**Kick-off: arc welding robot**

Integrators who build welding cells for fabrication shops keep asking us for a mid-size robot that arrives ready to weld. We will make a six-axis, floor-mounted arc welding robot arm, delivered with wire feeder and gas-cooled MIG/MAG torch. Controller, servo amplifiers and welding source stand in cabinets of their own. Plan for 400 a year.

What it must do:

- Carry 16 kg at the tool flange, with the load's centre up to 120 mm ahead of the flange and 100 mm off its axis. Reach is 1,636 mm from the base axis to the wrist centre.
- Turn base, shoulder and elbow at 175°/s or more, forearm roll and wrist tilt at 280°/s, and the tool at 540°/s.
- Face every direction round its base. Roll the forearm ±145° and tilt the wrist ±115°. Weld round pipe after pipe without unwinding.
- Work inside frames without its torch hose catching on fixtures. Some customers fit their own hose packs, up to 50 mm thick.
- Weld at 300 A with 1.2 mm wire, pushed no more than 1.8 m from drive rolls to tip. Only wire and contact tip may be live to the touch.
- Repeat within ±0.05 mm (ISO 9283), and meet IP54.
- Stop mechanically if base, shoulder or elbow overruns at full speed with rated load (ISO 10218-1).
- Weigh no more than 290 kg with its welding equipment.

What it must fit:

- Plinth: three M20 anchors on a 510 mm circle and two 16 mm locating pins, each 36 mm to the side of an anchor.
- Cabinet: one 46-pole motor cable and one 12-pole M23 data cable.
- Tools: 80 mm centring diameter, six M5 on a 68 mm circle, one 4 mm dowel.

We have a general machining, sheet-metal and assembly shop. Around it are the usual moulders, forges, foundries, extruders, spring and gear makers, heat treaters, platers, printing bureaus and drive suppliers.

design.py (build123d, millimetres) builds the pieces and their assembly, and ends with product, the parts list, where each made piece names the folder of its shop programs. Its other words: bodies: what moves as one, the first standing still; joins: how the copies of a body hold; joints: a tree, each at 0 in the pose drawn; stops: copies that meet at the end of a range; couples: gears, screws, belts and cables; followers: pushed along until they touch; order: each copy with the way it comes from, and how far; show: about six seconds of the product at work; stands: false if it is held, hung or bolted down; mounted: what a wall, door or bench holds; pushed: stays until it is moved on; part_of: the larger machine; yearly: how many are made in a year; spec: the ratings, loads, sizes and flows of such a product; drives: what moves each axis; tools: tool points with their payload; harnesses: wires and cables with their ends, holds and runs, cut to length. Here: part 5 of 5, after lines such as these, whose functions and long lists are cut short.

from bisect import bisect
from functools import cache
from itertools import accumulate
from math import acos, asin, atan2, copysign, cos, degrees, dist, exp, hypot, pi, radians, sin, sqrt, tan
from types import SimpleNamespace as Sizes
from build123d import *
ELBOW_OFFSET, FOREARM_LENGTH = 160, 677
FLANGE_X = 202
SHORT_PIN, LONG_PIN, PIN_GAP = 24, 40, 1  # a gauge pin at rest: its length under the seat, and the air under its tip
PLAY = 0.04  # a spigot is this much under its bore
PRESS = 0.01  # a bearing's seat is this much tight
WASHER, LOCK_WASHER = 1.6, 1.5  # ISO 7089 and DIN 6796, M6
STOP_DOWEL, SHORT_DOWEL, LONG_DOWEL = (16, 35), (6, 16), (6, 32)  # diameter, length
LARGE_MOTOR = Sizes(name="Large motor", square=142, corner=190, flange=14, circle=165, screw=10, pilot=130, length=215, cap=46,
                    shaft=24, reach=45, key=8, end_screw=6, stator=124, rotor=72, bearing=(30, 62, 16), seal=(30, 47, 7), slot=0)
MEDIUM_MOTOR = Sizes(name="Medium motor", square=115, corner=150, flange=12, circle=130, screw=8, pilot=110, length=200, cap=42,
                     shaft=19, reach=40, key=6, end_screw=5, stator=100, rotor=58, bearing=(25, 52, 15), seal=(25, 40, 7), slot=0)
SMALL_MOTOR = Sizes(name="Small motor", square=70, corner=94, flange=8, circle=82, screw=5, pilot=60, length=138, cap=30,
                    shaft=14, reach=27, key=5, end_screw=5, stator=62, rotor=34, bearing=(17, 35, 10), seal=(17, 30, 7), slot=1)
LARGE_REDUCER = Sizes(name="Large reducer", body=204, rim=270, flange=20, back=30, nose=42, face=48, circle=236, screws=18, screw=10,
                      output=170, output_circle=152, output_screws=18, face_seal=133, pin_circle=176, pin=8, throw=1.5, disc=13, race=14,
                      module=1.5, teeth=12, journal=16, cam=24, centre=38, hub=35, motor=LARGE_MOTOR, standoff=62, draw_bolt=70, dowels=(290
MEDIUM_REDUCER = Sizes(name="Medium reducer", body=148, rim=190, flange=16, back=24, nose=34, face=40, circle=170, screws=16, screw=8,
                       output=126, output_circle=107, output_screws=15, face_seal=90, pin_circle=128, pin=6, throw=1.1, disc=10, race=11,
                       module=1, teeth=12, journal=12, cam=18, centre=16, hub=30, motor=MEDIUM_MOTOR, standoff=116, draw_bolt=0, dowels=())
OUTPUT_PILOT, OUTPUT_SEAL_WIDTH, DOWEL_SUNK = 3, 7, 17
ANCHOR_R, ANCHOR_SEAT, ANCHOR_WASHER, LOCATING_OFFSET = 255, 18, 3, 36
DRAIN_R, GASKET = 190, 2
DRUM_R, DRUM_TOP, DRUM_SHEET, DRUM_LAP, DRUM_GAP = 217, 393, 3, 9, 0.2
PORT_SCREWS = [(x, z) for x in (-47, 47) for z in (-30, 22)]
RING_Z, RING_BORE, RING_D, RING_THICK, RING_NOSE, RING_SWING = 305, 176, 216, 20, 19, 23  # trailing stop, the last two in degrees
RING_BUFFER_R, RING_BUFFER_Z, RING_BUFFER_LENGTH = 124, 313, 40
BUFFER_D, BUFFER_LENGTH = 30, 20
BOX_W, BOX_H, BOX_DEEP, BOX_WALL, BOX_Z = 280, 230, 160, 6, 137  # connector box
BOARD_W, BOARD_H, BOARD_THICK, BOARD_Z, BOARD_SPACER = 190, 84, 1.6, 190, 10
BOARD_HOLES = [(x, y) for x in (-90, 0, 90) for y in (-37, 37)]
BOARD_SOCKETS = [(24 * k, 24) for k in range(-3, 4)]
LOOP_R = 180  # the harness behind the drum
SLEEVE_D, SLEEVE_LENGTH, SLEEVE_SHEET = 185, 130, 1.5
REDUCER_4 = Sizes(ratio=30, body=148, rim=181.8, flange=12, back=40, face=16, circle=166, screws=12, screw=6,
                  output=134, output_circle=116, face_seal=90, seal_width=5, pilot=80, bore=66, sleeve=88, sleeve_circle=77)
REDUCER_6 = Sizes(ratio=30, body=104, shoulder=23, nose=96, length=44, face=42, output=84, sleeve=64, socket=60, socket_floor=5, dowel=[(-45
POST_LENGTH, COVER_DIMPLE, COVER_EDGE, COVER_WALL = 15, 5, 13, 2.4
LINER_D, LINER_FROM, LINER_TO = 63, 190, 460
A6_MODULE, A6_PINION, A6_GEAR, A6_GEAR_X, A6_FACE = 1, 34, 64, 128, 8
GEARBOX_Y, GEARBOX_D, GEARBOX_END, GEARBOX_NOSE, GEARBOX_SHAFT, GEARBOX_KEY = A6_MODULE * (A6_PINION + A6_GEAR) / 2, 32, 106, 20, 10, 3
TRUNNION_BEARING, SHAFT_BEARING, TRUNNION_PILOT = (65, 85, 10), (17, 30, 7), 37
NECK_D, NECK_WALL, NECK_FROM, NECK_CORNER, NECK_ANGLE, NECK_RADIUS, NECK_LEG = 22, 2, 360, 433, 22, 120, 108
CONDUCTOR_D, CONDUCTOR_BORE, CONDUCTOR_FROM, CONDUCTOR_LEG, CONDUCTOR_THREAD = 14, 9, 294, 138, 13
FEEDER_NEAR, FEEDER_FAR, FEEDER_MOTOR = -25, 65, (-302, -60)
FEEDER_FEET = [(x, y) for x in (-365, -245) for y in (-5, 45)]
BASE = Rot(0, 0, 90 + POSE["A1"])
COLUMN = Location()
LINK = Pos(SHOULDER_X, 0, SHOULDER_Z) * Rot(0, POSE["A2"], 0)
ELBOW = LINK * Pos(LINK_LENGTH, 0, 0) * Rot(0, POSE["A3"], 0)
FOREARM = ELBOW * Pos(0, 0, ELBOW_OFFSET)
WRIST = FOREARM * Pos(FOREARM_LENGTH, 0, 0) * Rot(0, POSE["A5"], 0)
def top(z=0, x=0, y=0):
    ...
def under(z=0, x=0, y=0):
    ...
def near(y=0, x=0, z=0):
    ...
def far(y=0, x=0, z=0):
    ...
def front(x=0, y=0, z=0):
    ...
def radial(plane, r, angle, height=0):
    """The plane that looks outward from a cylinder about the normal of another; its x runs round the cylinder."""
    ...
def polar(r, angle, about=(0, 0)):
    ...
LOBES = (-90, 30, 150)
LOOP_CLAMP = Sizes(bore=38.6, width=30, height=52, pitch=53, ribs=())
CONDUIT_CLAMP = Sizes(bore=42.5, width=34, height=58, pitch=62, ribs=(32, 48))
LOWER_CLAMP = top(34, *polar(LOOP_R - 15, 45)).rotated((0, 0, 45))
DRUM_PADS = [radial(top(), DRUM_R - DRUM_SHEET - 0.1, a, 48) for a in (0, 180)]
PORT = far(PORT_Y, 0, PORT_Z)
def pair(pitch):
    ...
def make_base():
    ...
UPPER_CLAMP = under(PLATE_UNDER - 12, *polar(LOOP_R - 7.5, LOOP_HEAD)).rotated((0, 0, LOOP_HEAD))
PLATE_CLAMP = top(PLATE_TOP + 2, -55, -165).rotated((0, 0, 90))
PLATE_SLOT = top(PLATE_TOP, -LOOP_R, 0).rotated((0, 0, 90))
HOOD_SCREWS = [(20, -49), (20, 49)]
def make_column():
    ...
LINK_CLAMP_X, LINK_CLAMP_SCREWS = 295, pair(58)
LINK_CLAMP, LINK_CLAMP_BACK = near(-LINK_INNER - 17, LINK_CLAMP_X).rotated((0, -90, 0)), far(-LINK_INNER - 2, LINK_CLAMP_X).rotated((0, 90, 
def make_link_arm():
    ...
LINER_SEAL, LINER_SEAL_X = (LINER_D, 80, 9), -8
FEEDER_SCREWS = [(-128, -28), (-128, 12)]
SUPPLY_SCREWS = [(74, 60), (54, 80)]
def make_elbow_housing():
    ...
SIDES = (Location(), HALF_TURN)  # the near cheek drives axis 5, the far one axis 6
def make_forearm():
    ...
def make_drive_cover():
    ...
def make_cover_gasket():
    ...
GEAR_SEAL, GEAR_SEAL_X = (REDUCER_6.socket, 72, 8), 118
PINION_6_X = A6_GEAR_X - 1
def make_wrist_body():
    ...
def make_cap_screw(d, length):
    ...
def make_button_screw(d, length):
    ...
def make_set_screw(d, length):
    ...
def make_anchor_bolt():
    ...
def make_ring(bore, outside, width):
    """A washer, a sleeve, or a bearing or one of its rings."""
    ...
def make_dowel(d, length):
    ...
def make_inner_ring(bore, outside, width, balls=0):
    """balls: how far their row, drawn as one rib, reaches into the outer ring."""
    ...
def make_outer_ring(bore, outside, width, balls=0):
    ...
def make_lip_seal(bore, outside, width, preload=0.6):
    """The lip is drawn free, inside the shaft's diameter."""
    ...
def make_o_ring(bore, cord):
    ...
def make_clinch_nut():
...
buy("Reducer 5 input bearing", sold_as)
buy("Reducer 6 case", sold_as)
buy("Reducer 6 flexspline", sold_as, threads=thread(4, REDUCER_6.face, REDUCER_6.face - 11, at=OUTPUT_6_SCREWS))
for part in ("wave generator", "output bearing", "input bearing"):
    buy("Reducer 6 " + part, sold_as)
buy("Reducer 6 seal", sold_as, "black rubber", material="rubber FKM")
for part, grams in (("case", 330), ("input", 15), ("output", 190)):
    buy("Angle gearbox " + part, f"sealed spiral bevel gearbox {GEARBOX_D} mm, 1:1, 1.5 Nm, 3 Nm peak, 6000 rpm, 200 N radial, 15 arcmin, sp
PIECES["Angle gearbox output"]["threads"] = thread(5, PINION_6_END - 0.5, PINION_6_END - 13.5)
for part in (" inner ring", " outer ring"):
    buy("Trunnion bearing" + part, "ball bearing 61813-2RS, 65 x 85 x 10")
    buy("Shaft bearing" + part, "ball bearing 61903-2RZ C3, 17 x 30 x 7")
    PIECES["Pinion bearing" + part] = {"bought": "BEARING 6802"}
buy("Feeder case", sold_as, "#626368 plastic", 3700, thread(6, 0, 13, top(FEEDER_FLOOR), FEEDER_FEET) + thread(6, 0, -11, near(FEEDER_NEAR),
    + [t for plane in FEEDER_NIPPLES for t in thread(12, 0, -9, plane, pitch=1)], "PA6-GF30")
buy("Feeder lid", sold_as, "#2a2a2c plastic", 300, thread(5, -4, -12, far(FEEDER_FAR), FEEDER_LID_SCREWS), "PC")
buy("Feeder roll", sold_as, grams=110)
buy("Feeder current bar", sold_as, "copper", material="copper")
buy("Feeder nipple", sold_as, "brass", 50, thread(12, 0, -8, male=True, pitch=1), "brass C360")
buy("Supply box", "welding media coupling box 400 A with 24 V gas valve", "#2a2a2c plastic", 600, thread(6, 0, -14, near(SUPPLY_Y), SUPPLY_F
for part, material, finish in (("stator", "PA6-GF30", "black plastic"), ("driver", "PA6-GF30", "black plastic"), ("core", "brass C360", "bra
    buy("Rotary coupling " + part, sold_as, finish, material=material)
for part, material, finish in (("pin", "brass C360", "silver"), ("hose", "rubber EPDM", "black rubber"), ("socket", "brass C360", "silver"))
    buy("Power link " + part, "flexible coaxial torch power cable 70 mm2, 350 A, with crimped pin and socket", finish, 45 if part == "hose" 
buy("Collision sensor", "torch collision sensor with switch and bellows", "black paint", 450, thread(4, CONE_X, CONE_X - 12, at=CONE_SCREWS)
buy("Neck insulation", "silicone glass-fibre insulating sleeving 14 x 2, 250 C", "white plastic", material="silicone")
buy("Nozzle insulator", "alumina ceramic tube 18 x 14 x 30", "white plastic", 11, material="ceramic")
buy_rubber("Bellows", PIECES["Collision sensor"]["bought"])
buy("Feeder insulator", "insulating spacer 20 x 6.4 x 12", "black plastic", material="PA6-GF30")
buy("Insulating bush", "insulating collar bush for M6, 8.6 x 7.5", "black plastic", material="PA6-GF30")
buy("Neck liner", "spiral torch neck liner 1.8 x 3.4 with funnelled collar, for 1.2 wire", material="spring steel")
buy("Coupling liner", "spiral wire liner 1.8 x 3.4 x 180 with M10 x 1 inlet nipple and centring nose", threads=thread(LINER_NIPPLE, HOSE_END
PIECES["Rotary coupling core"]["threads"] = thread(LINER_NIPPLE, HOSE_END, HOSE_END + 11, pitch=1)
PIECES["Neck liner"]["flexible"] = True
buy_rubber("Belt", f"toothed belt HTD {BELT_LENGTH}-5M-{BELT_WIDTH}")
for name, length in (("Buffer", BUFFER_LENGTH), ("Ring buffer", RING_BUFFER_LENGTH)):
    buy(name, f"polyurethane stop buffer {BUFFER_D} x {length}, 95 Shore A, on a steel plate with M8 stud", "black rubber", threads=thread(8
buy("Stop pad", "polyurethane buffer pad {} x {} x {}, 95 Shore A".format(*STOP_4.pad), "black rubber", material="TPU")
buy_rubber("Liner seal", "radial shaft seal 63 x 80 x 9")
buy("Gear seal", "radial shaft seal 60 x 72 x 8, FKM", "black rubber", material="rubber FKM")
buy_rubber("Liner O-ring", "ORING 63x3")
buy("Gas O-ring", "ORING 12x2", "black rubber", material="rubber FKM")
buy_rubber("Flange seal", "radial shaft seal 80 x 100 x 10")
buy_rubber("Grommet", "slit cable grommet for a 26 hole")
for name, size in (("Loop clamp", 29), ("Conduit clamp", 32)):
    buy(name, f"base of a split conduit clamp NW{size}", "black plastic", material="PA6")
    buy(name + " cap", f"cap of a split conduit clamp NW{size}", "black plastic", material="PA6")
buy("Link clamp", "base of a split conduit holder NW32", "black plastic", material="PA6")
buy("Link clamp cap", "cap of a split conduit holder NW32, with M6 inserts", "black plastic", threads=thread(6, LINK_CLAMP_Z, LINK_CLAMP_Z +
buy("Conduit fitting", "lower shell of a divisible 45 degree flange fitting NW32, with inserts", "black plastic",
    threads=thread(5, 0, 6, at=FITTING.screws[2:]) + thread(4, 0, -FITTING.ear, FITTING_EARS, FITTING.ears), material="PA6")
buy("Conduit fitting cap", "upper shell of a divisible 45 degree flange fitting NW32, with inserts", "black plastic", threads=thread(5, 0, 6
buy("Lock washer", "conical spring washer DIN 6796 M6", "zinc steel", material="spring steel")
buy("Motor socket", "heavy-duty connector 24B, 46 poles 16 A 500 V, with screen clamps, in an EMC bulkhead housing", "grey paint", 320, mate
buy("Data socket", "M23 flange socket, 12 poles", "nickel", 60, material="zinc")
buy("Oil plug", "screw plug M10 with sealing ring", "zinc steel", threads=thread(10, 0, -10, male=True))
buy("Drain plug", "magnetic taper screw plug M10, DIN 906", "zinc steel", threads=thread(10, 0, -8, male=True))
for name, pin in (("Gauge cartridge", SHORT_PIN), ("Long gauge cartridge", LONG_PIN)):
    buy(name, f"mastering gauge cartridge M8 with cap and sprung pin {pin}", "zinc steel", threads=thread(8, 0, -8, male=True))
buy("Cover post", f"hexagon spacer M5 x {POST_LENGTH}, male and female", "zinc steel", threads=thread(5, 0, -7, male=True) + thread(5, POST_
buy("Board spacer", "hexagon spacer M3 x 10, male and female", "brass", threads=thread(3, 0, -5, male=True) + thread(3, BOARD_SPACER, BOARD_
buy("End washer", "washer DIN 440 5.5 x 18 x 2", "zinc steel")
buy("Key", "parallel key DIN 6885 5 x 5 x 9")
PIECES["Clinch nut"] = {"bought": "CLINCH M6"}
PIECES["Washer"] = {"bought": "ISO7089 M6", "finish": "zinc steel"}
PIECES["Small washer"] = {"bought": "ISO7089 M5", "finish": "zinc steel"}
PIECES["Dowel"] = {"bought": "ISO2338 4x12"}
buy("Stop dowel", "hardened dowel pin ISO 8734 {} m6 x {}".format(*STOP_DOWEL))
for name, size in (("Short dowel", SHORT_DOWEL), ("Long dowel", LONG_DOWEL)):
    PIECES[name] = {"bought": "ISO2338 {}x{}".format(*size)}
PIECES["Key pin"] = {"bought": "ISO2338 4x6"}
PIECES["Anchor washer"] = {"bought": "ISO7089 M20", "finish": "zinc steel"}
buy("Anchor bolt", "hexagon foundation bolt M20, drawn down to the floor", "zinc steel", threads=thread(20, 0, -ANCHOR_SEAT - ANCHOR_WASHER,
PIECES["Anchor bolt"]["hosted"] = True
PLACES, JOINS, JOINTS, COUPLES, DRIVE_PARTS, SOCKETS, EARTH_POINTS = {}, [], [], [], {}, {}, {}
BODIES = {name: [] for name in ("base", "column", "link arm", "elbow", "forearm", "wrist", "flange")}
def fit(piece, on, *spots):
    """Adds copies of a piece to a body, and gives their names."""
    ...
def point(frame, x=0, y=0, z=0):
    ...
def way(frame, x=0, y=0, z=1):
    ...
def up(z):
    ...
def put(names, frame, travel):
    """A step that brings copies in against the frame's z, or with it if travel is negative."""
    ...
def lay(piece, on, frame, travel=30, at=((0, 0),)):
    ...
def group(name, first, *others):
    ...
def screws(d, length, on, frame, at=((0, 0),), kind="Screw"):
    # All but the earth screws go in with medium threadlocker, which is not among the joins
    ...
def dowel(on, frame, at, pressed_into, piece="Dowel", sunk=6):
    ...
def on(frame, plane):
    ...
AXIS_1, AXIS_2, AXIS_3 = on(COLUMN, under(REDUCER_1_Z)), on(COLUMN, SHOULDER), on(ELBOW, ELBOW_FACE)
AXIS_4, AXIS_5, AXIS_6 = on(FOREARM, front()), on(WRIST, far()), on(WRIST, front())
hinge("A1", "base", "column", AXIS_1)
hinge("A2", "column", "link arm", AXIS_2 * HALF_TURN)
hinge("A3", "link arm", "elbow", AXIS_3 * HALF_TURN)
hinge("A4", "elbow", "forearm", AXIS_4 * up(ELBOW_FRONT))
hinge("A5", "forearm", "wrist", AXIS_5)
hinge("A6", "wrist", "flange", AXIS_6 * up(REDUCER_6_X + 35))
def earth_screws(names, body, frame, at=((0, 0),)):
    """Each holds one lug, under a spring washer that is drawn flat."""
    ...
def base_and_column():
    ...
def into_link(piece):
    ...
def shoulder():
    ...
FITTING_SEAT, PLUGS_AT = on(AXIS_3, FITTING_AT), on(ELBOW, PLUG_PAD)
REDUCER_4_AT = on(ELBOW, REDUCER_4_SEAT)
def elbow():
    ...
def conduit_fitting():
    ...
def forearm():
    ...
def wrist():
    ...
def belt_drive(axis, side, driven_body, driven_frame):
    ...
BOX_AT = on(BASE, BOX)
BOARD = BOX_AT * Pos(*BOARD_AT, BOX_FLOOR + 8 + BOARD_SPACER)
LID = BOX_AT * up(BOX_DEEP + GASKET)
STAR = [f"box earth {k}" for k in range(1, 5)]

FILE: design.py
def connector_box():
    motor_socket, data_socket = LID * Pos(*MOTOR_SOCKET_AT, LID_THICK), LID * Pos(*DATA_SOCKET_AT, LID_THICK)
    return [
        lay("Port gasket", "base", on(BASE, PORT) * up(-0.25)), lay("Connector box", "base", BOX_AT), screws(6, 20, "base", BOX_AT * Pos(*BOX_PORT, BOX_FLOOR), PORT_SCREWS),
        *earth_screws(STAR, "base", on(BOX_AT, BOX_EARTH), BOX_EARTHS),
        lay("Board spacer", "base", BOARD * up(-BOARD_SPACER), at=BOARD_HOLES), lay("Resolver board", "base", BOARD, BOX_DEEP), screws(3, 6, "base", BOARD * up(BOARD_THICK), BOARD_HOLES),
        group("lid", fit("Box lid", "base", LID), lay("Motor socket", "base", motor_socket), screws(4, 10, "base", motor_socket * up(5), MOTOR_SOCKET_SCREWS),
              lay("Data socket", "base", data_socket), screws(4, 10, "base", data_socket * up(5), DATA_SOCKET_SCREWS)),
        lay("Lid gasket", "base", BOX_AT * up(BOX_DEEP - 0.25)), put(["@lid"], LID, 30), screws(5, 12, "base", LID * up(LID_THICK), LID_SCREWS, "Button screw")]


def cable_covers():
    """What closes over the harness once it is laid."""
    at, steps = REDUCER_4_AT, []
    for piece, c, body, frame, length in (("Loop clamp cap", LOOP_CLAMP, "base", on(BASE, LOWER_CLAMP), 50), ("Loop clamp cap", LOOP_CLAMP, "column", UPPER_CLAMP.location, 50),
                                          ("Conduit clamp cap", CONDUIT_CLAMP, "column", PLATE_CLAMP.location, 55)):
        steps += [lay(piece, body, frame), {**screws(6, length, body, frame * up(CLAMP_GRIP), pair(c.pitch)), "travel": length + 30}]
    sleeve_screws = lambda side, spots, length: [screws(4, length, "elbow", on(at, radial(top(), SLEEVE_D / 2, side * a, z)), kind="Button screw") for a, z in spots]
    JOINS.append(["Grommet-1", "Lower sleeve half-1", "snap"])
    return [
        *steps, into_link("Link clamp cap"), screws(6, 60, "link arm", on(LINK, LINK_CLAMP_BACK), LINK_CLAMP_SCREWS, "Button screw"),
        put(fit("Conduit fitting cap", "elbow", FITTING_SEAT), ELBOW, 25), screws(4, 16, "elbow", on(FITTING_SEAT, FITTING_EARS) * up(FITTING.ear), FITTING.ears),
        screws(5, 10, "elbow", on(FITTING_SEAT, under(-4)), FITTING.screws[2:]), lay("Cable hood", "column", PLATE_SLOT.location), screws(5, 16, "column", PLATE_SLOT.location * up(4), HOOD_SCREWS),
        group("sleeve", fit("Lower sleeve half", "elbow", at), put(fit("Seam strap", "elbow", *(at * up(SEAM_Z) * Rot(0, 0, a) for a in (0, 180))), ELBOW, 30), *sleeve_screws(-1, SEAM_SCREWS, 6)),
        {**put(["@sleeve"], on(at, radial(top(), 0, 150)), 100), "turn": {"at": point(at), "axis": way(at), "angle": -120}},  # hung on from the side, and slid round
        *sleeve_screws(-1, SLEEVE_SCREWS, 8), put(fit("Grommet", "elbow", at), ELBOW, 30),
        put(fit("Upper sleeve half", "elbow", at), ELBOW, 100), *sleeve_screws(1, SLEEVE_SCREWS, 8), *sleeve_screws(1, SEAM_SCREWS, 6)]


def drum():
    first, then = [], []
    for piece, frame, side in (("Right drum half", BASE, 1), ("Left drum half", BASE * Rot(0, 0, 180), -1)):
        at, (lapping, lapped) = frame * Pos(0, -DRUM_SHIFT), seam_heights(side)
        half = fit(piece, "base", at)
        nuts = [lay("Clinch nut", "base", on(at, near(DRUM_R - DRUM_SHEET, 0, z)), 5) for z in lapped]
        JOINS.extend([step["put"][0], half[0], "press"] for step in nuts)
        first += [group(piece.lower(), half, *nuts), put(["@" + piece.lower()], on(frame, front()), 320)]
        seam, heights = on(at, near(-DRUM_R)), [(0, z) for z in lapping]
        then += [lay("Washer", "base", seam, at=heights), screws(6, 12, "base", seam * up(WASHER), heights, "Button screw"),
                 screws(5, 10, "base", on(frame, radial(top(), DRUM_R, 0, DRUM_PADS[0].origin.Z)), kind="Button screw")]
    return first + then


def feeder():
    shelf, supply = on(ELBOW, top(BRACKET_TOP)), on(ELBOW, near(SUPPLY_Y))
    underside, feet = on(shelf, under(-BRACKET_THICK)), [(x, -y) for x, y in FEEDER_FEET]
    parts = fit("Feeder case", "elbow", FOREARM) + fit("Feeder lid", "elbow", FOREARM) + fit("Feeder roll", "elbow", *(on(FOREARM, near(6, *p)) for p in FEEDER_ROLLS))
    parts += fit("Feeder nipple", "elbow", *(on(FOREARM, plane) for plane in FEEDER_NIPPLES)) + fit("Feeder current bar", "elbow", FOREARM)
    return [
        group("feeder", parts, screws(6, 10, "elbow", on(FOREARM, near(FEEDER_NEAR)), FEEDER_PLATE_SCREWS, "Button screw"),
              screws(5, 10, "elbow", on(FOREARM, far(FEEDER_FAR)), FEEDER_LID_SCREWS, "Button screw"), lay("Feeder insulator", "elbow", shelf, -20, FEEDER_FEET),
              put(fit("Feeder bracket", "elbow", AXIS_3), shelf, -30), lay("Insulating bush", "elbow", underside, 10, feet),
              lay("Washer", "elbow", underside * up(BUSH_COLLAR), 10, feet), screws(6, 35, "elbow", underside * up(BUSH_COLLAR + WASHER), feet)),
        put(["@feeder"], AXIS_4, -120), put(fit("Clamp plate", "elbow", AXIS_3 * up(BRACKET_THICK)), AXIS_3, 30), screws(8, 30, "elbow", AXIS_3 * up(2 * BRACKET_THICK), FEEDER_SCREWS),
        group("supply box", fit("Supply box", "elbow", ELBOW), lay("Supply bracket", "elbow", supply), screws(6, 18, "elbow", supply * up(SUPPLY_PLATE), SUPPLY_FEET)),
        put(["@supply box"], supply, -30), screws(8, 18, "elbow", on(ELBOW, far(SUPPLY_Y)), SUPPLY_SCREWS)]


TORCH_LEG = on(WRIST, LEG)


def torch():
    JOINS.extend([["Torch neck-1", "Neck ferrule-1", "solder"], ["Nozzle seat-1", "Torch neck-1", "solder"], ["Neck plug-1", "Neck conductor-1", "solder"],  # silver brazed with a flame
                  ["Nut grip-1", "Union nut-1", "press"], ["Key pin-1", "Neck ferrule-1", "press"]])
    link = [name for part in ("pin", "hose", "socket") for name in fit("Power link " + part, "flange", AXIS_6)]
    return [
        dowel("flange", AXIS_6 * up(FLANGE_X), FLANGE_DOWEL, "Hollow flange-1"), lay("Insulating disc", "flange", AXIS_6),
        lay("Small washer", "flange", AXIS_6 * up(SENSOR_X - 8), 10, FLANGE_SCREWS), screws(5, 16, "flange", AXIS_6 * up(SENSOR_X - 7), FLANGE_SCREWS),
        dowel("flange", AXIS_6 * up(SENSOR_X), SENSOR_DOWEL, "Insulating disc-1"),
        put(fit("Collision sensor", "flange", AXIS_6) + fit("Bellows", "flange", AXIS_6), AXIS_6, 50), screws(5, 20, "flange", AXIS_6 * up(SENSOR_X + 10), SENSOR_SCREWS),
        dowel("flange", AXIS_6 * up(CONE_X), CONE_DOWEL, "Collision sensor-1"),
        group("power link", link, lay("Socket insulator", "flange", AXIS_6, -120), lay("Gas O-ring", "flange", AXIS_6 * up(LINK_RING_X), -10)), put(["@power link"], AXIS_6, 90),
        lay("Torch cone", "flange", AXIS_6, 45), screws(4, 25, "flange", AXIS_6 * up(CONE_X + CONE_GRIP), CONE_SCREWS),
        group("ferrule", fit("Neck ferrule", "flange", AXIS_6), lay("Key pin", "flange", on(AXIS_6, KEY_PIN) * up(-3), 10)),
        group("outer tube", fit("Torch neck", "flange", WRIST), lay("Nozzle seat", "flange", TORCH_LEG, 20), lay("Union nut", "flange", AXIS_6, -20), put(["@ferrule"], AXIS_6, -75),
              lay("Nut grip", "flange", AXIS_6, -65), lay("Thrust ring", "flange", AXIS_6, -20)),
        group("neck", fit("Neck conductor", "flange", WRIST), lay("Neck plug", "flange", AXIS_6, -10),
              {"put": fit("Neck insulation", "flange", WRIST), "along": "Neck conductor-1"}, {"put": ["@outer tube"], "along": "Neck insulation-1"},  # both tubes still straight; now they are bent as one
              lay("Gas O-ring", "flange", AXIS_6 * up(GAS_RING_X), -10), lay("Nozzle insulator", "flange", TORCH_LEG * up(NECK_LEG), 35), lay("Diffuser", "flange", TORCH_LEG, 20),
              {"put": fit("Neck liner", "flange", WRIST), "in_place": "threaded"}, lay("Contact tip", "flange", TORCH_LEG, 12), lay("Gas nozzle", "flange", TORCH_LEG, 55)),
        put(["@neck"], AXIS_6, 65), lay("Coupling liner", "wrist", AXIS_6, -190)]


def anchors():
    """Last, in the cell: the screws of the first reducer's carrier go in from below."""
    return [{"put": fit(piece, "base", BASE * Pos(*polar(ANCHOR_R, a), z)), "path": [[0, 0, 80], way(BASE, *polar(80, a), 0)]}
            for a in LOBES for piece, z in (("Anchor washer", ANCHOR_SEAT), ("Anchor bolt", ANCHOR_SEAT + ANCHOR_WASHER))]

ORDER = [*base_and_column(), *shoulder(), *elbow(), *forearm(), *conduit_fitting(), *wrist(),
         *belt_drive(5, SIDES[0], "input 5", on(FOREARM, near(0, FOREARM_LENGTH))), *belt_drive(6, SIDES[1], "shaft 6", AXIS_5),
         *connector_box(), *cable_covers(), *drum(), *feeder(), *torch(), *anchors()]


# ================================================================ Wiring
def route(frame, *points):
    return [point(frame, *p) for p in points]


def breakout(frame, at, along):
    return {"at": point(frame, *at), "along": way(frame, *along)}


def held(by, frame, at, along=(0, 1, 0)):
    return {"by": by, **breakout(frame, at, along)}


def capped(cap, frame, clamp):
    return {**held(cap, frame, (0, 0, clamp.height / 2)), "after": cap}


def strapped(number, bundle):
    return {"tie": f"Lead clamp-{number}", **breakout(PLACES["Lead clamp"][number - 1], (0, LEAD_CLAMP.tunnels[1][0], LEAD_CLAMP.seat + bundle / 2), (0, 1, 0))}


def terminal(copy, by, frame, at=(0, 0, 0), out=(0, 0, 1), **more):
    return {"on": copy, "by": by, "at": point(frame, *at), "out": way(frame, *out), **more}


def covered(cover, *via):
    return {"via": list(via), "cover": cover}


def motor_cable(axis, start, end):
    """Phases, earth and brake pair in one braid, which is bonded all round in each plug's gland and on the screen clamps of X30."""
    mm2, d, amps, brake = {"Large motor": (1.0, 7.5, 6.5, 0.9), "Medium motor": (0.5, 6, 3.3, 0.7), "Small motor": (0.25, 5.1, 1.4, 0.45)}[SOCKETS[f"power{axis}"][2].name]
    cores = [("U", "black", amps), ("V", "brown", amps), ("W", "grey", amps), ("PE", "green-yellow", 0), ("BRAKE+", "red", brake), ("BRAKE-", "blue", brake)]
    before = 6 * (axis - 1) * (start == "X30")
    return {"kind": f"6x{mm2} PTFE screened robot cable 600 V", "d": d, "from": start, "to": end,
            "cores": [[f"M{axis} {net}", str(before + pin), str(pin), colour, load] for pin, (net, colour, load) in enumerate(cores, 1)]}


def resolver_cable(axis, start, end):
    """Four twisted pairs: excitation, sine, cosine and the winding's Pt1000. The screen's drain wire has a pin at each end."""
    nets = [*(f"{signal}{axis}{pole}" for signal in ("EXC", "SIN", "COS") for pole in "PN"), f"TEMP{axis}", "GND", "SCREEN"]
    cores = zip(nets, ("white", "brown", "green", "yellow", "grey", "pink", "blue", "red", "black"))
    return {"kind": "4x2x0.14 screened robot cable", "d": 4.6, "from": start, "to": end, "cores": [[net, str(pin), str(pin), colour, 0.03] for pin, (net, colour) in enumerate(cores, 1)]}


def round_plug(name, size):
    return f"M{size} {6 if 'power' in name else 12}"


def motor_plugs(names):
    return {name: terminal(copy, round_plug(name, 17 if m is SMALL_MOTOR else 23), mouth, keyed="power and signal inserts differ; each lead reaches one motor only")
            for name, (copy, mouth, m) in SOCKETS.items() if name in names}


def couplers(side, other):
    """One half of the four plug pairs at which the wrist's harness parts from the arm's. The arm's halves lie in the holder."""
    return {f"{name} coupler": terminal("Plug holder-1", round_plug(name, 17), PLUGS_AT, (x, -COUPLER_FACE, PLUG_HOLDER.height), (0, side, 0), mates=f"{other}.{name} coupler", keyed="coded inserts")
            for name, x in zip(WRIST_LEADS, PLUG_HOLDER.seats)}


def lugs(ways):
    return {name: terminal(EARTH_POINTS[name][0], "ring M6", EARTH_POINTS[name][1], out=out, row=way(EARTH_POINTS[name][1])) for name, out in ways.items()}


def board_plug(number):
    return {"board": "Resolver board-1", "ref": f"J{number}", "keyed": "numbered like its socket, and cut to its length"}


# Supplies, all from cabinets that are left out:
# - Motors 1 to 6: one servo module each on a 600 V link, through X30, pins 1 to 4 of each six. Rated 6.5, 6.5, 3.3 and three times 1.4 A, peaks 2.4 times that.
# - Brakes 1 to 6: 24 V, 3.9 A in all, from the brake outputs, through X30, pins 5 and 6 of each six. Springs apply them.
# - Resolver board: 24 V, 0.3 A, and the data pair, through X31 and J7. At J1 to J6 it excites the resolvers with 7 V rms, reads them and the winding temperatures, and earths the screens.
# - Protective earth: 4 mm2 from X30 to base and box, from the box one wire each to column, link arm and elbow housing, and from there to the forearm.
# - Stop buttons, on cabinet and pendant: they take the power off the servo modules and the brakes.
# - Welding source: 350 A, 42 V at 2.4 A for the feeder, and 24 V for gas valve and collision sensor, through the supply box.
AXES = range(1, 7)
WRIST_LEADS, COUPLER_FACE = ["signal5", "signal6", "power5", "power6"], PLUG_HOLDER.width / 2
ARM_ENDS = {name: name + " coupler" * (name in WRIST_LEADS) for name in SOCKETS}
EARTH_WIRE = "4 mm2 green-yellow flex"
STANDING_LOOP = [(45, 58, 10), (15, 58, 15), (-18, 70, 25), (-52, 120, 38), (-68, 205, 45), (-52, 295, 30), (-20, 348, 0), (15, 358, -10), (55, 358, -3), (100, 358, 3)]
ARM_HARNESS = {
    "name": "Arm", "after": "Screw M3x6-1",
    "ends": {
        "X30": terminal("Box lid-1", "heavy-duty 46", LID, (*MOTOR_SOCKET_AT, LID_THICK - 18), (0, 0, -1), drawn="Motor socket-1", amps=16, fitted_in_place=True),
        **lugs({"base earth": (0.3, 0.8, 0.5), "column earth": (-0.65, -0.6, 0.45), "link earth": (0.94, 0, 0.34), "elbow earth": (0.4, 0.85, 0.35),
                **{name: (-copysign(0.8, x), 0, 0.6) for name, (x, y) in zip(STAR, BOX_EARTHS)}}),
        **{f"J{k}": board_plug(k) for k in AXES}, **motor_plugs(ARM_ENDS.values()), **couplers(1, "Wrist")},
    "holds": {
        "box": breakout(BOX_AT, (*BOX_PORT, 45), (0, 0, 1)),
        "port": held("Port gasket-1", on(BASE, PORT), (0, 0, GASKET / 2), (0, 0, 1)),
        "loop foot": capped("Loop clamp cap-1", on(BASE, LOWER_CLAMP), LOOP_CLAMP),
        "loop head": capped("Loop clamp cap-2", UPPER_CLAMP.location, LOOP_CLAMP),
        "hood": breakout(COLUMN, (-LOOP_R, -15, 430), (0, -0.7, 0.7)),
        **{name: strapped(k, 17) for k, name in enumerate(("plate 1", "plate 2", "hub 1", "hub 2"), 1)},
        "column": capped("Conduit clamp cap-1", PLATE_CLAMP.location, CONDUIT_CLAMP),
        "link": {**held("Link clamp cap-1", on(LINK, LINK_CLAMP), (0, 0, LINK_CLAMP_Z)), "after": "Link clamp cap-1"},
        "mouth": {**held("Conduit fitting cap-1", on(FITTING_SEAT, FITTING.knee), (0, 0, (FITTING.floor + FITTING.height) / 2), (0, 0, 1)), "after": "Conduit fitting cap-1"},
        "elbow": breakout(FITTING_SEAT, (0, 0, -35), (0, 0, 1)),
        "dome": breakout(ELBOW, (-100, 98, 60), (0, 0, 1))},
    "runs": [
        ["X30", 110, "box"], ["box", 160, point(on(BASE, PORT), *PORT_EARTH), "base earth"],
        *[["box", 135, point(BOX_AT, 0.35 * x, y, 75), name] for name, (x, y) in zip(STAR, BOX_EARTHS)],
        *[["box", 170 + abs(x) // 4, point(BOARD, 0.7 * x, y + 40, 75), f"J{k}"] for k, (x, y) in zip(AXES, BOARD_SOCKETS)],
        covered("conduit 29", "box", 47, "port", 196, point(BASE, 45, 180, 66), "loop foot"),
        ["plate 1", 100, "column earth"], ["link", 225, point(LINK, 230, -146), "link earth"], ["elbow", 195, *route(ELBOW, (160, 50, 30), (142, 95, 55)), "elbow earth"],
        covered("conduit 29", "loop foot", 1120, *[[*polar(LOOP_R - inward, a), z] for a, z, inward in STANDING_LOOP], "loop head"),
        covered("sleeve", "loop head", 175, [-160, 82, 362], [-176, 40, 385], "hood"),
        covered("sleeve", "hood", 318, [-160, -46, 452], [-138, -28, 478], [-134, 25, 482], [-126, 100, 456], "plate 1"),
        ["plate 1", 285, [-25, 190, 465], [-60, 185, 545], "power1"], ["plate 1", 355, [-15, 195, 475], [-55, 190, 600], "signal1"],
        covered("sleeve", "plate 1", 120, "plate 2"), ["plate 2", 235, "power2"], ["plate 2", 230, "signal2"],
        covered("sleeve", "hood", 232, [-168, -90, 440], [-125, -152, 443], "column"),
        covered("conduit 32", "column", 710, [25, -165, 446], [103, -166, 474], [167, -168, 519], [215, -172, 593], [228, -172, 661], [222, -174, 727], point(LINK, 170, -175), "link"),
        covered("conduit 32", "link", 858, point(LINK, 480, -175), *route(ELBOW, (0, -180, -100), (0, -215, 0), (50, -275, 70), (140, -305, 65), (220, -250, 40), (226, -160, 26)), "mouth"),
        covered("sleeve", "mouth", 76, "elbow"),
        ["elbow", 345, *route(ELBOW, (170, 90, 40), (160, 150, 110), (120, 168, 140)), "power3"],
        ["elbow", 400, *route(ELBOW, (180, 100, 30), (165, 200, 105), (120, 229, 140)), "signal3"],
        covered("sleeve", "elbow", 240, *route(ELBOW, (160, 18, -5), (135, 15, -68)), "hub 1"), covered("sleeve", "hub 1", 230, *route(ELBOW, (-32, -13, -148)), "hub 2"),
        ["hub 2", 270, *route(ELBOW, (-150, 40, -20), (-154, 130, 10)), "power4"], ["hub 2", 280, *route(ELBOW, (-165, 40, -20), (-183, 130, 10)), "signal4"],
        covered("sleeve", "hub 2", 215, *route(ELBOW, (-130, 20, -35), (-105, 85, 10)), "dome"),
        *[["dome", length, f"{name} coupler"] for name, length in zip(WRIST_LEADS, (170, 140, 115, 90))]],
    "wires": [["PE", "X30.45", "base earth.1", EARTH_WIRE], ["PE", "X30.46", STAR[0] + ".1", EARTH_WIRE],
              *[["PE", f"{screw}.1", f"{casting} earth.1", EARTH_WIRE] for screw, casting in zip(STAR[1:], ("column", "link", "elbow"))]],
    "cables": [cable for k in AXES for cable in (motor_cable(k, "X30", ARM_ENDS[f"power{k}"]), resolver_cable(k, f"J{k}", ARM_ENDS[f"signal{k}"]))],
}

# The loop round axis 4 wears first, and is renewed alone
WRIST_HARNESS = {
    "name": "Wrist", "after": "Screw M3x6-1",
    "ends": {**couplers(-1, "Arm"), **motor_plugs(WRIST_LEADS), **lugs({"wrist earth": (0.2, -0.8, 0.55), "forearm earth": (0.3, -0.8, 0.5)})},
    "holds": {"fan": breakout(ELBOW, (150, 140, 156), (0.9, 0.4, 0)), "sleeve": strapped(5, 14), "root": strapped(6, 14), "liner": breakout(FOREARM, (440, 40, 0), (1, 0, 0))},
    "runs": [
        *[[f"{name} coupler", 108, "fan"] for name in WRIST_LEADS], ["wrist earth", 105, "fan"], ["root", 115, "forearm earth"],
        covered("sleeve", "fan", 180, *route(ELBOW, (195, 135, 150), (194, 92, 160), (191, 66, 186)), "sleeve"),
        covered("sleeve", "sleeve", 385, *[point(AXIS_4, *polar(70, a), x) for a, x in ((90, 191), (120, 191), (152, 192), (176, 206), (186, 232), (176, 258), (150, 272), (115, 278), (85, 280))], "root"),
        covered("sleeve", "root", 225, *route(FOREARM, (288, 62, 12), (315, 62, -2), (370, 48, 0)), "liner"),
        ["liner", 125, *route(FOREARM, (488, 34, 40)), "power5"], ["liner", 125, *route(FOREARM, (490, 48, 34)), "signal5"],
        ["liner", 145, *route(FOREARM, (488, 26, -48)), "power6"], ["liner", 170, *route(FOREARM, (485, 30, -40), (492, -10, -64)), "signal6"]],
    "wires": [["PE", "wrist earth.1", "forearm earth.1", EARTH_WIRE]],
    "cables": [make(k, f"{use}{k} coupler", f"{use}{k}") for k in (5, 6) for use, make in (("power", motor_cable), ("signal", resolver_cable))],
}

# Two twisted pairs, on the board's side of the box; the screen is bonded in the shell of X31
DATA_HARNESS = {
    "name": "Data", "after": "Screw M3x6-1",
    "ends": {"X31": terminal("Box lid-1", "M23 12", LID, (*DATA_SOCKET_AT, LID_THICK - 14), (0, 0, -1), drawn="Data socket-1", fitted_in_place=True), "J7": board_plug(7)},
    "runs": [["X31", 190, "J7"]],
    "cables": [{"kind": "2x2x0.25 screened cable", "d": 4.7, "from": "X31", "to": "J7",
                "cores": [[net, str(pin), str(pin), colour, 0.3] for pin, (net, colour) in enumerate((("+24V", "red"), ("GND", "blue"), ("A", "white"), ("B", "brown")), 1)]}],
}

TORCH_HARNESS = {
    "name": "Torch cable",
    "ends": {"feeder": terminal("Feeder current bar-1", "fitting", FOREARM, (FEEDER_OUTLET, 0, 0), (1, 0, 0)),
             "torch": terminal("Coupling liner-1", "fitting", WRIST, (HOSE_END, 0, 0), (-1, 0, 0))},  # liner meets liner; the braid's ferrule bears on the coupling's core round them
    "runs": [covered("sleeve", "feeder", 971, *route(FOREARM, (0, 0, 0), (LINER_TO, 0, 0), (FOREARM_LENGTH - 20, 0, 0)), "torch")],
    "cables": [{"kind": "black torsion robot torch hose with copper braid, wire liner, gas way and two signal cores", "d": 20, "from": "feeder", "to": "torch"}],
}

SUPPLY_HARNESS = {
    "name": "Feeder supply",
    "ends": {"box": terminal("Supply box-1", "fitting", ELBOW, (76, SUPPLY_Y + 22, -108), (-1, 0, 0)),
             "feeder": terminal("Feeder current bar-1", "fitting", FOREARM, (FEEDER_BAR.lead[0], FEEDER_FAR, FEEDER_BAR.lead[1]), (0, 1, 0))},
    "runs": [covered("sleeve", "box", 590, *route(ELBOW, (-60, 95, -104), (-190, 160, -35), (-280, 175, 75)), "feeder")],
    "cables": [{"kind": "black welding hose pack with current lead, gas hose and feeder cable", "d": 20, "from": "box", "to": "feeder"}],
}

SENSOR_HARNESS = {
    "name": "Sensor lead", "after": "Insulating disc-1",
    "ends": {"coupling": terminal("Rotary coupling driver-1", "lead", WRIST, (196, 0, 15), (0, 0.8, 0.6), row=way(WRIST, 1, 0, 0), pitch=1.5),
             "sensor": terminal("Collision sensor-1", "JST GH 2", WRIST, (SENSOR_X, -15, 15), (-1, 0, 0), row=way(WRIST, 0, 0.7071, 0.7071))},
    "runs": [{"via": ["coupling", 115, *[point(AXIS_6, *polar(22, 45 - 45 * k), 197 + k) for k in range(6)], "sensor"], "dressed": True}],  # long enough to plug the sensor in before it is seated
    "wires": [[net, f"coupling.{pin}", f"sensor.{pin}", f"AWG26 {colour} silicone", 0.05] for pin, (net, colour) in enumerate((("+24V", "brown"), ("COLLISION", "black")), 1)],
}

HARNESSES = [ARM_HARNESS, WRIST_HARNESS, DATA_HARNESS, TORCH_HARNESS, SUPPLY_HARNESS, SENSOR_HARNESS]


def copies(name, shape):
    return [spot * shape for spot in PLACES[name]]


if __name__ == "__main__":
    assembly = Compound(children=[
        *copies("Large reducer carrier", make_reducer_carrier(LARGE_REDUCER)),  # Large reducer carrier
        *copies("Large reducer pinion", make_reducer_pinion(LARGE_REDUCER)),  # Large reducer pinion
        *copies("Large reducer case", make_reducer_case(LARGE_REDUCER)),  # Large reducer case
        *copies("Large reducer bearing", make_ring(LARGE_REDUCER.output + 0.02, LARGE_REDUCER.body - 12, LARGE_REDUCER.race)),  # Large reducer bearing
        *copies("Large reducer seal", make_lip_seal(LARGE_REDUCER.output - PLAY, LARGE_REDUCER.body - 12, OUTPUT_SEAL_WIDTH, 1.1)),  # Large reducer seal
        *copies("Large reducer case O-ring", make_o_ring(LARGE_REDUCER.body - 5.4, 3)),  # Large reducer case O-ring
        *copies("Large reducer face O-ring", make_o_ring(LARGE_REDUCER.face_seal + 0.8, 2)),  # Large reducer face O-ring
        *copies("Large reducer crank", make_reducer_crank(LARGE_REDUCER)),  # Large reducer crank
        *copies("Large reducer disc", make_reducer_disc(LARGE_REDUCER)),  # Large reducer disc
        *copies("Large motor housing", make_motor_housing(LARGE_MOTOR)),  # Large motor housing
        *copies("Large motor stator", make_motor_stator(LARGE_MOTOR)),  # Large motor stator
        *copies("Large motor brake", make_motor_brake(LARGE_MOTOR)),  # Large motor brake
        *copies("Large motor resolver", make_motor_resolver(LARGE_MOTOR)),  # Large motor resolver
        *copies("Large motor bearing", make_ring(*LARGE_MOTOR.bearing)),  # Large motor bearing
        *copies("Large motor O-ring", make_o_ring(LARGE_MOTOR.pilot - 2.7, 1.5)),  # Large motor O-ring
        *copies("Large motor shaft seal", make_lip_seal(*LARGE_MOTOR.seal)),  # Large motor shaft seal
        *copies("Large motor connector", make_motor_connector(LARGE_MOTOR)),  # Large motor connector
        *copies("Large motor rotor", make_motor_rotor(LARGE_MOTOR)),  # Large motor rotor
        *copies("Base", make_base()),  # Base
        *copies("Trailing ring", make_trailing_ring()),  # Trailing ring
        *copies("Ring buffer", make_buffer(RING_BUFFER_LENGTH)),  # Ring buffer
        *copies("Zero post", make_zero_post()),  # Zero post
        *copies("Loop clamp", make_tube_clamp(LOOP_CLAMP, Keep.BOTTOM)),  # Loop clamp
        *copies("Loop clamp cap", make_tube_clamp(LOOP_CLAMP, Keep.TOP)),  # Loop clamp cap
        *copies("Column", make_column()),  # Column
        *copies("Stop pin", make_turned(STOP_PIN)),  # Stop pin
        *copies("Oil plug", make_oil_plug()),  # Oil plug
        *copies("Drain plug", make_drain_plug()),  # Drain plug
        *copies("Conduit clamp", make_tube_clamp(CONDUIT_CLAMP, Keep.BOTTOM)),  # Conduit clamp
        *copies("Conduit clamp cap", make_tube_clamp(CONDUIT_CLAMP, Keep.TOP)),  # Conduit clamp cap
        *copies("Link clamp", make_link_clamp(Keep.BOTTOM)),  # Link clamp
        *copies("Link clamp cap", make_link_clamp(Keep.TOP)),  # Link clamp cap
        *copies("Conduit fitting", make_conduit_fitting(Keep.BOTTOM)),  # Conduit fitting
        *copies("Conduit fitting cap", make_conduit_fitting(Keep.TOP)),  # Conduit fitting cap
        *copies("Lead clamp", make_lead_clamp()),  # Lead clamp
        *copies("Plug holder", make_plug_holder()),  # Plug holder
        *copies("Washer", make_ring(6.4, 12, WASHER)),  # Washer
        *copies("Lock washer", make_ring(6.4, 14, LOCK_WASHER)),  # Lock washer
        *copies("Cable hood", make_cable_hood()),  # Cable hood
        *copies("Gauge cartridge", make_gauge_cartridge(SHORT_PIN)),  # Gauge cartridge
        *copies("Long gauge cartridge", make_gauge_cartridge(LONG_PIN)),  # Long gauge cartridge
        *copies("Shoulder buffer block", make_buffer_block(BLOCK_2)),  # Shoulder buffer block
        *copies("Buffer", make_buffer(BUFFER_LENGTH)),  # Buffer
        *copies("Link arm", make_link_arm()),  # Link arm
        *copies("Medium reducer carrier", make_reducer_carrier(MEDIUM_REDUCER)),  # Medium reducer carrier
        *copies("Medium reducer pinion", make_reducer_pinion(MEDIUM_REDUCER)),  # Medium reducer pinion
        *copies("Medium reducer case", make_reducer_case(MEDIUM_REDUCER)),  # Medium reducer case
        *copies("Medium reducer bearing", make_ring(MEDIUM_REDUCER.output + 0.02, MEDIUM_REDUCER.body - 12, MEDIUM_REDUCER.race)),  # Medium reducer bearing
        *copies("Medium reducer seal", make_lip_seal(MEDIUM_REDUCER.output - PLAY, MEDIUM_REDUCER.body - 12, OUTPUT_SEAL_WIDTH)),  # Medium reducer seal
        *copies("Medium reducer case O-ring", make_o_ring(MEDIUM_REDUCER.body - 5.4, 3)),  # Medium reducer case O-ring
        *copies("Medium reducer face O-ring", make_o_ring(MEDIUM_REDUCER.face_seal + 0.8, 2)),  # Medium reducer face O-ring
        *copies("Medium reducer crank", make_reducer_crank(MEDIUM_REDUCER)),  # Medium reducer crank
        *copies("Medium reducer disc", make_reducer_disc(MEDIUM_REDUCER)),  # Medium reducer disc
        *copies("Medium motor housing", make_motor_housing(MEDIUM_MOTOR)),  # Medium motor housing
        *copies("Medium motor stator", make_motor_stator(MEDIUM_MOTOR)),  # Medium motor stator
        *copies("Medium motor brake", make_motor_brake(MEDIUM_MOTOR)),  # Medium motor brake
        *copies("Medium motor resolver", make_motor_resolver(MEDIUM_MOTOR)),  # Medium motor resolver
        *copies("Medium motor bearing", make_ring(*MEDIUM_MOTOR.bearing)),  # Medium motor bearing
        *copies("Medium motor O-ring", make_o_ring(MEDIUM_MOTOR.pilot - 2.7, 1.5)),  # Medium motor O-ring
        *copies("Medium motor shaft seal", make_lip_seal(*MEDIUM_MOTOR.seal)),  # Medium motor shaft seal
        *copies("Medium motor connector", make_motor_connector(MEDIUM_MOTOR)),  # Medium motor connector
        *copies("Medium motor rotor", make_motor_rotor(MEDIUM_MOTOR)),  # Medium motor rotor
        *copies("Reducer 4 wave generator", make_reducer_4_wave_generator()),  # Reducer 4 wave generator
        *copies("Reducer 4 flexspline", make_reducer_4_flexspline()),  # Reducer 4 flexspline
        *copies("Reducer 4 case", make_reducer_4_case()),  # Reducer 4 case
        *copies("Reducer 4 output bearing", make_ring(134.06, 144, 11)),  # Reducer 4 output bearing
        *copies("Reducer 4 input bearing", make_ring(88.02, 104, 6)),  # Reducer 4 input bearing
        *copies("Reducer 4 seal", make_lip_seal(134, 144, REDUCER_4.seal_width)),  # Reducer 4 seal
        *copies("Reducer 4 O-ring", make_o_ring(REDUCER_4.body - 5.4, 3)),  # Reducer 4 O-ring
        *copies("Reducer 4 face O-ring", make_o_ring(REDUCER_4.face_seal + 0.8, 2)),  # Reducer 4 face O-ring
        *copies("Axis 4 gear", make_axis_4_gear()),  # Axis 4 gear
        *copies("Axis 4 pinion", make_axis_4_pinion()),  # Axis 4 pinion
        *copies("Small motor housing", make_motor_housing(SMALL_MOTOR)),  # Small motor housing
        *copies("Small motor stator", make_motor_stator(SMALL_MOTOR)),  # Small motor stator
        *copies("Small motor brake", make_motor_brake(SMALL_MOTOR)),  # Small motor brake
        *copies("Small motor resolver", make_motor_resolver(SMALL_MOTOR)),  # Small motor resolver
        *copies("Small motor bearing", make_ring(*SMALL_MOTOR.bearing)),  # Small motor bearing
        *copies("Small motor O-ring", make_o_ring(SMALL_MOTOR.pilot - 2.7, 1.5)),  # Small motor O-ring
        *copies("Small motor shaft seal", make_lip_seal(*SMALL_MOTOR.seal)),  # Small motor shaft seal
        *copies("Small motor connector", make_motor_connector(SMALL_MOTOR)),  # Small motor connector
        *copies("Small motor rotor", make_motor_rotor(SMALL_MOTOR)),  # Small motor rotor
        *copies("Pinion bearing inner ring", make_inner_ring(15, 24, 5)),  # Pinion bearing inner ring
        *copies("Pinion bearing outer ring", make_outer_ring(15, 24, 5)),  # Pinion bearing outer ring
        *copies("Elbow housing", make_elbow_housing()),  # Elbow housing
        *copies("Elbow buffer block", make_buffer_block(BLOCK_3)),  # Elbow buffer block
        *copies("Liner seal", make_lip_seal(*LINER_SEAL)),  # Liner seal
        *copies("Conduit bracket", make_conduit_bracket()),  # Conduit bracket
        *copies("Hollow shaft", make_turned(HOLLOW_SHAFT)),  # Hollow shaft
        *copies("Liner O-ring", make_o_ring(LINER_D, 3)),  # Liner O-ring
        *copies("Bore liner", make_bore_liner()),  # Bore liner
        *copies("Seal tube", make_turned(SEAL_TUBE)),  # Seal tube
        *copies("Axis 4 stop", make_axis_4_stop()),  # Axis 4 stop
        *copies("Stop pad", make_stop_pad()),  # Stop pad
        *copies("Axis 4 dog", make_axis_4_dog()),  # Axis 4 dog
        *copies("Gauge holder", make_gauge_holder()),  # Gauge holder
        *copies("Upper sleeve half", make_sleeve_half(1)),  # Upper sleeve half
        *copies("Lower sleeve half", make_sleeve_half(-1)),  # Lower sleeve half
        *copies("Seam strap", make_seam_strap()),  # Seam strap
        *copies("Grommet", make_grommet()),  # Grommet
        *copies("Forearm", make_forearm()),  # Forearm
        *copies("Hollow flange", make_turned(FLANGE)),  # Hollow flange
        *copies("Axis 6 gear", make_gear(GEAR_6, A6_MODULE, A6_GEAR, A6_GEAR_X, A6_GEAR_X + A6_FACE)),  # Axis 6 gear
        *copies("Angle gearbox output", make_angle_gearbox_output()),  # Angle gearbox output
        *copies("Axis 6 pinion", make_gear(PINION_6, A6_MODULE, A6_PINION, PINION_6_X, PINION_6_END, GEARBOX_KEY)),  # Axis 6 pinion
        *copies("Angle gearbox input", make_angle_gearbox_input()),  # Angle gearbox input
        *copies("Reducer 5 wave generator", make_reducer_5_wave_generator()),  # Reducer 5 wave generator
        *copies("Reducer 5 flexspline", make_reducer_5_flexspline()),  # Reducer 5 flexspline
        *copies("Reducer 5 case", make_reducer_5_case()),  # Reducer 5 case
        *copies("Reducer 5 output bearing", make_ring(84.02, 91, 8)),  # Reducer 5 output bearing
        *copies("Reducer 5 input bearing", make_ring(17, 26, 5)),  # Reducer 5 input bearing
        *copies("Reducer 6 case", make_reducer_6_case()),  # Reducer 6 case
        *copies("Reducer 6 flexspline", make_reducer_6_flexspline()),  # Reducer 6 flexspline
        *copies("Reducer 6 wave generator", make_reducer_6_wave_generator()),  # Reducer 6 wave generator
        *copies("Reducer 6 output bearing", make_ring(84.04, 92, 10)),  # Reducer 6 output bearing
        *copies("Reducer 6 input bearing", make_ring(64.02, 76, 6)),  # Reducer 6 input bearing
        *copies("Reducer 6 seal", make_lip_seal(REDUCER_6.sleeve, 80, 5)),  # Reducer 6 seal
        *copies("Angle gearbox case", make_angle_gearbox_case()),  # Angle gearbox case
        *copies("Wrist body", make_wrist_body()),  # Wrist body
        *copies("Gear seal", make_lip_seal(*GEAR_SEAL)),  # Gear seal
        *copies("Cap gasket", make_cap_gasket()),  # Cap gasket
        *copies("Wrist cap", make_wrist_cap()),  # Wrist cap
        *copies("Flange seal", make_lip_seal(*FLANGE_SEAL)),  # Flange seal
        *copies("Rotary coupling stator", make_rotary_coupling_stator()),  # Rotary coupling stator
        *copies("Rotary coupling core", make_rotary_coupling_core()),  # Rotary coupling core
        *copies("Rotary coupling rotor", make_rotary_coupling_rotor()),  # Rotary coupling rotor
        *copies("Rotary coupling driver", make_rotary_coupling_driver()),  # Rotary coupling driver
        *copies("Trunnion", make_turned(TRUNNION)),  # Trunnion
        *copies("Trunnion bearing inner ring", make_inner_ring(*TRUNNION_BEARING, 3)),  # Trunnion bearing inner ring
        *copies("Trunnion bearing outer ring", make_outer_ring(*TRUNNION_BEARING, 3)),  # Trunnion bearing outer ring
        *copies("Axis 6 shaft", make_axis_6_shaft()),  # Axis 6 shaft
        *copies("Bearing spacer", make_turned(BEARING_SPACER)),  # Bearing spacer
        *copies("Shaft bearing inner ring", make_inner_ring(*SHAFT_BEARING, 2)),  # Shaft bearing inner ring
        *copies("Shaft bearing outer ring", make_outer_ring(*SHAFT_BEARING, 2)),  # Shaft bearing outer ring
        *copies("Key", make_key()),  # Key
        *copies("Motor pulley", make_pulley(MOTOR_PULLEY)),  # Motor pulley
        *copies("Driven pulley", make_pulley(DRIVEN_PULLEY)),  # Driven pulley
        *copies("Belt", make_belt()),  # Belt
        *copies("End washer", make_ring(5.5, 18, 2)),  # End washer
        *copies("Cover post", make_hex_spacer(5, 8, POST_LENGTH)),  # Cover post
        *copies("Cover gasket", make_cover_gasket()),  # Cover gasket
        *copies("Drive cover", make_drive_cover()),  # Drive cover
        *copies("Port gasket", make_port_gasket()),  # Port gasket
        *copies("Connector box", make_connector_box()),  # Connector box
        *copies("Board spacer", make_hex_spacer(3, 5.5, BOARD_SPACER)),  # Board spacer
        *copies("Resolver board", make_resolver_board()),  # Resolver board
        *copies("Box lid", make_box_lid()),  # Box lid
        *copies("Motor socket", make_motor_socket()),  # Motor socket
        *copies("Data socket", make_data_socket()),  # Data socket
        *copies("Lid gasket", make_lid_gasket()),  # Lid gasket
        *copies("Right drum half", make_drum_half(1)),  # Right drum half
        *copies("Clinch nut", make_clinch_nut()),  # Clinch nut
        *copies("Left drum half", make_drum_half(-1)),  # Left drum half
        *copies("Feeder case", make_feeder_case()),  # Feeder case
        *copies("Feeder current bar", make_feeder_current_bar()),  # Feeder current bar
        *copies("Feeder lid", make_feeder_lid()),  # Feeder lid
        *copies("Feeder roll", make_ring(10, 40, 12)),  # Feeder roll
        *copies("Feeder nipple", make_feeder_nipple()),  # Feeder nipple
        *copies("Feeder insulator", make_ring(6.4, 20, INSULATOR)),  # Feeder insulator
        *copies("Feeder bracket", make_feeder_bracket()),  # Feeder bracket
        *copies("Insulating bush", make_insulating_bush()),  # Insulating bush
        *copies("Clamp plate", make_clamp_plate()),  # Clamp plate
        *copies("Supply box", make_supply_box()),  # Supply box
        *copies("Supply bracket", make_supply_bracket()),  # Supply bracket
        *copies("Dowel", make_ring(0, 4, 12)),  # Dowel

        *copies("Stop dowel", make_dowel(STOP_DOWEL[0] + PRESS, STOP_DOWEL[1])),  # Stop dowel
        *copies("Short dowel", make_dowel(*SHORT_DOWEL)),  # Short dowel
        *copies("Long dowel", make_dowel(*LONG_DOWEL)),  # Long dowel
        *copies("Insulating disc", make_turned(INSULATING_DISC)),  # Insulating disc
        *copies("Small washer", make_ring(5.3, 10, 1)),  # Small washer
        *copies("Collision sensor", make_collision_sensor()),  # Collision sensor
        *copies("Bellows", make_bellows()),  # Bellows
        *copies("Torch cone", make_turned(TORCH_CONE)),  # Torch cone
        *copies("Power link pin", make_power_link_pin()),  # Power link pin
        *copies("Power link hose", make_power_link_hose()),  # Power link hose
        *copies("Power link socket", make_power_link_socket()),  # Power link socket
        *copies("Socket insulator", make_turned(SOCKET_INSULATOR)),  # Socket insulator
        *copies("Key pin", make_ring(0, 4, 6)),  # Key pin
        *copies("Torch neck", make_torch_neck()),  # Torch neck
        *copies("Neck insulation", make_neck_insulation()),  # Neck insulation
        *copies("Neck conductor", make_neck_conductor()),  # Neck conductor
        *copies("Neck plug", make_turned(NECK_PLUG)),  # Neck plug
        *copies("Thrust ring", make_turned(THRUST_RING)),  # Thrust ring
        *copies("Nozzle seat", make_turned(NOZZLE_SEAT)),  # Nozzle seat
        *copies("Diffuser", make_turned(DIFFUSER)),  # Diffuser
        *copies("Union nut", make_turned(UNION_NUT)),  # Union nut
        *copies("Neck ferrule", make_turned(NECK_FERRULE)),  # Neck ferrule
        *copies("Nut grip", make_turned(NUT_GRIP)),  # Nut grip
        *copies("Gas O-ring", make_o_ring(12, 2)),  # Gas O-ring
        *copies("Neck liner", make_neck_liner()),  # Neck liner
        *copies("Coupling liner", make_coupling_liner()),  # Coupling liner
        *copies("Nozzle insulator", make_ring(CONDUCTOR_D + 0.1, NECK_BORE - 0.1, CONDUCTOR_LEG - NECK_LEG)),  # Nozzle insulator
        *copies("Contact tip", make_turned(CONTACT_TIP)),  # Contact tip
        *copies("Gas nozzle", make_turned(GAS_NOZZLE)),  # Gas nozzle
        *copies("Anchor washer", make_ring(21, 37, ANCHOR_WASHER)),  # Anchor washer
        *copies("Anchor bolt", make_anchor_bolt()),  # Anchor bolt
        *copies("Button screw M4x6", make_button_screw(4, 6)),  # Button screw M4x6
        *copies("Button screw M4x8", make_button_screw(4, 8)),  # Button screw M4x8
        *copies("Button screw M5x10", make_button_screw(5, 10)),  # Button screw M5x10
        *copies("Button screw M5x12", make_button_screw(5, 12)),  # Button screw M5x12
        *copies("Button screw M6x10", make_button_screw(6, 10)),  # Button screw M6x10
        *copies("Button screw M6x12", make_button_screw(6, 12)),  # Button screw M6x12
        *copies("Button screw M6x16", make_button_screw(6, 16)),  # Button screw M6x16
        *copies("Button screw M6x60", make_button_screw(6, 60)),  # Button screw M6x60
        *copies("Painted screw M5x20", make_cap_screw(5, 20)),  # Painted screw M5x20
        *copies("Painted screw M8x30", make_cap_screw(8, 30)),  # Painted screw M8x30
        *copies("Painted screw M8x35", make_cap_screw(8, 35)),  # Painted screw M8x35
        *copies("Painted screw M8x60", make_cap_screw(8, 60)),  # Painted screw M8x60
        *copies("Painted screw M10x40", make_cap_screw(10, 40)),  # Painted screw M10x40
        *copies("Painted screw M10x70", make_cap_screw(10, 70)),  # Painted screw M10x70
        *copies("Screw M3x6", make_cap_screw(3, 6)),  # Screw M3x6
        *copies("Screw M4x25", make_cap_screw(4, 25)),  # Screw M4x25
        *copies("Screw M4x10", make_cap_screw(4, 10)),  # Screw M4x10
        *copies("Screw M4x12", make_cap_screw(4, 12)),  # Screw M4x12
        *copies("Screw M4x16", make_cap_screw(4, 16)),  # Screw M4x16
        *copies("Screw M4x20", make_cap_screw(4, 20)),  # Screw M4x20
        *copies("Screw M5x10", make_cap_screw(5, 10)),  # Screw M5x10
        *copies("Screw M5x16", make_cap_screw(5, 16)),  # Screw M5x16
        *copies("Screw M5x20", make_cap_screw(5, 20)),  # Screw M5x20
        *copies("Screw M5x30", make_cap_screw(5, 30)),  # Screw M5x30
        *copies("Screw M6x12", make_cap_screw(6, 12)),  # Screw M6x12
        *copies("Screw M6x18", make_cap_screw(6, 18)),  # Screw M6x18
        *copies("Screw M6x20", make_cap_screw(6, 20)),  # Screw M6x20
        *copies("Screw M6x25", make_cap_screw(6, 25)),  # Screw M6x25
        *copies("Screw M6x30", make_cap_screw(6, 30)),  # Screw M6x30
        *copies("Screw M6x35", make_cap_screw(6, 35)),  # Screw M6x35
        *copies("Screw M6x50", make_cap_screw(6, 50)),  # Screw M6x50
        *copies("Screw M6x55", make_cap_screw(6, 55)),  # Screw M6x55
        *copies("Screw M6x70", make_cap_screw(6, 70)),  # Screw M6x70
        *copies("Screw M8x16", make_cap_screw(8, 16)),  # Screw M8x16
        *copies("Screw M8x18", make_cap_screw(8, 18)),  # Screw M8x18
        *copies("Screw M8x25", make_cap_screw(8, 25)),  # Screw M8x25
        *copies("Screw M8x30", make_cap_screw(8, 30)),  # Screw M8x30
        *copies("Screw M10x30", make_cap_screw(10, 30)),  # Screw M10x30
        *copies("Screw M10x40", make_cap_screw(10, 40)),  # Screw M10x40
        *copies("Screw M10x50", make_cap_screw(10, 50)),  # Screw M10x50
        *copies("Set screw M5x8", make_set_screw(5, 8)),  # Set screw M5x8
        *copies("Set screw M6x6", make_set_screw(6, 6)),  # Set screw M6x6
    ])

# Motor torque x ratio x 0.8, or the reducer's rating where that is less: rated N m, peak N m, degrees a second
RATINGS = {"A1": (950, 2000, 200), "A2": (950, 2200, 200), "A3": (450, 900, 195), "A4": (80, 160, 370), "A5": (63, 137, 310), "A6": (30, 55, 610)}

SEAM = [(28, 33, 15, 26, -2, -46), (15, 26, 24, 16, -7, -27), (0, 23, 27, 0, -9, 0), (-15, 26, 24, -16, -7, 27), (-28, 33, 15, -26, -2, 46)]
PIPE = [(-36, 46, 6, 8, 33, 32), (-48, 50, -1, -3, 37, -11), (-59, 37, 17, -13, 26, -55), (-58, 16, 40, -15, 11, -112),
        (-40, 7, 47, 7, 7, -205), (-29, 27, 29, 16, 18, -280), (-36, 46, 6, 8, 33, -328)]


def move(angles, seconds, steady=False):
    return {"move": dict(zip(RATINGS, angles)), "seconds": seconds, "steady": steady}


product = {
    "name": "Six-axis hollow-wrist arc welding robot",
    "yearly": 400,
    "part_of": "arc welding cell",
    "stands": False,
    "mounted": ["Base-1"],
    "pieces": PIECES,
    "bodies": BODIES,
    "joins": JOINS,
    "joints": JOINTS,
    "couples": COUPLES,
    "followers": [{"joint": "trailing stop", "between": ["Trailing ring-1", "Stop pin-1"], "pushed": True}],
    # The end stops of axes 1 to 5 are met 0.5 to 1.5 degrees past the controller's range
    "stops": [{"joint": "trailing stop", "at": side * RING_SWING, "between": ["Trailing ring-1", f"Ring buffer-{k}"]} for k, side in ((1, -1), (2, 1))],
    "drives": [{"joint": axis, "by": DRIVE_PARTS[axis], "rated": rated, "peak": peak, "speed": speed, "brake": True, **({"with": "A5"} if axis == "A6" else {})}
               for axis, (rated, peak, speed) in RATINGS.items()],
    "tools": [{"on": "Hollow flange-1", "at": point(WRIST, FLANGE_X), "payload_kg": 16}],
    "harnesses": HARNESSES,
    "order": ORDER,
    "show": [move(SEAM[0], 0.8), *(move(angles, 0.45, True) for angles in SEAM[1:]),
             move(PIPE[0], 0.5), *(move(angles, 0.35, True) for angles in PIPE[1:]), move((0, 0, 0, 0, 0, -360), 0.9)],
    "spec": {"grams": 256000, "ip": 54,  # 245 kg, and an estimated 11 kg of welding equipment
             "flows": [{"of": "argon", "bar": 0.2, "in": point(WRIST, COUPLING_BACK + 2), "out": point(TORCH_LEG, 5.5, 0, 173), "bore": 2}]},
}
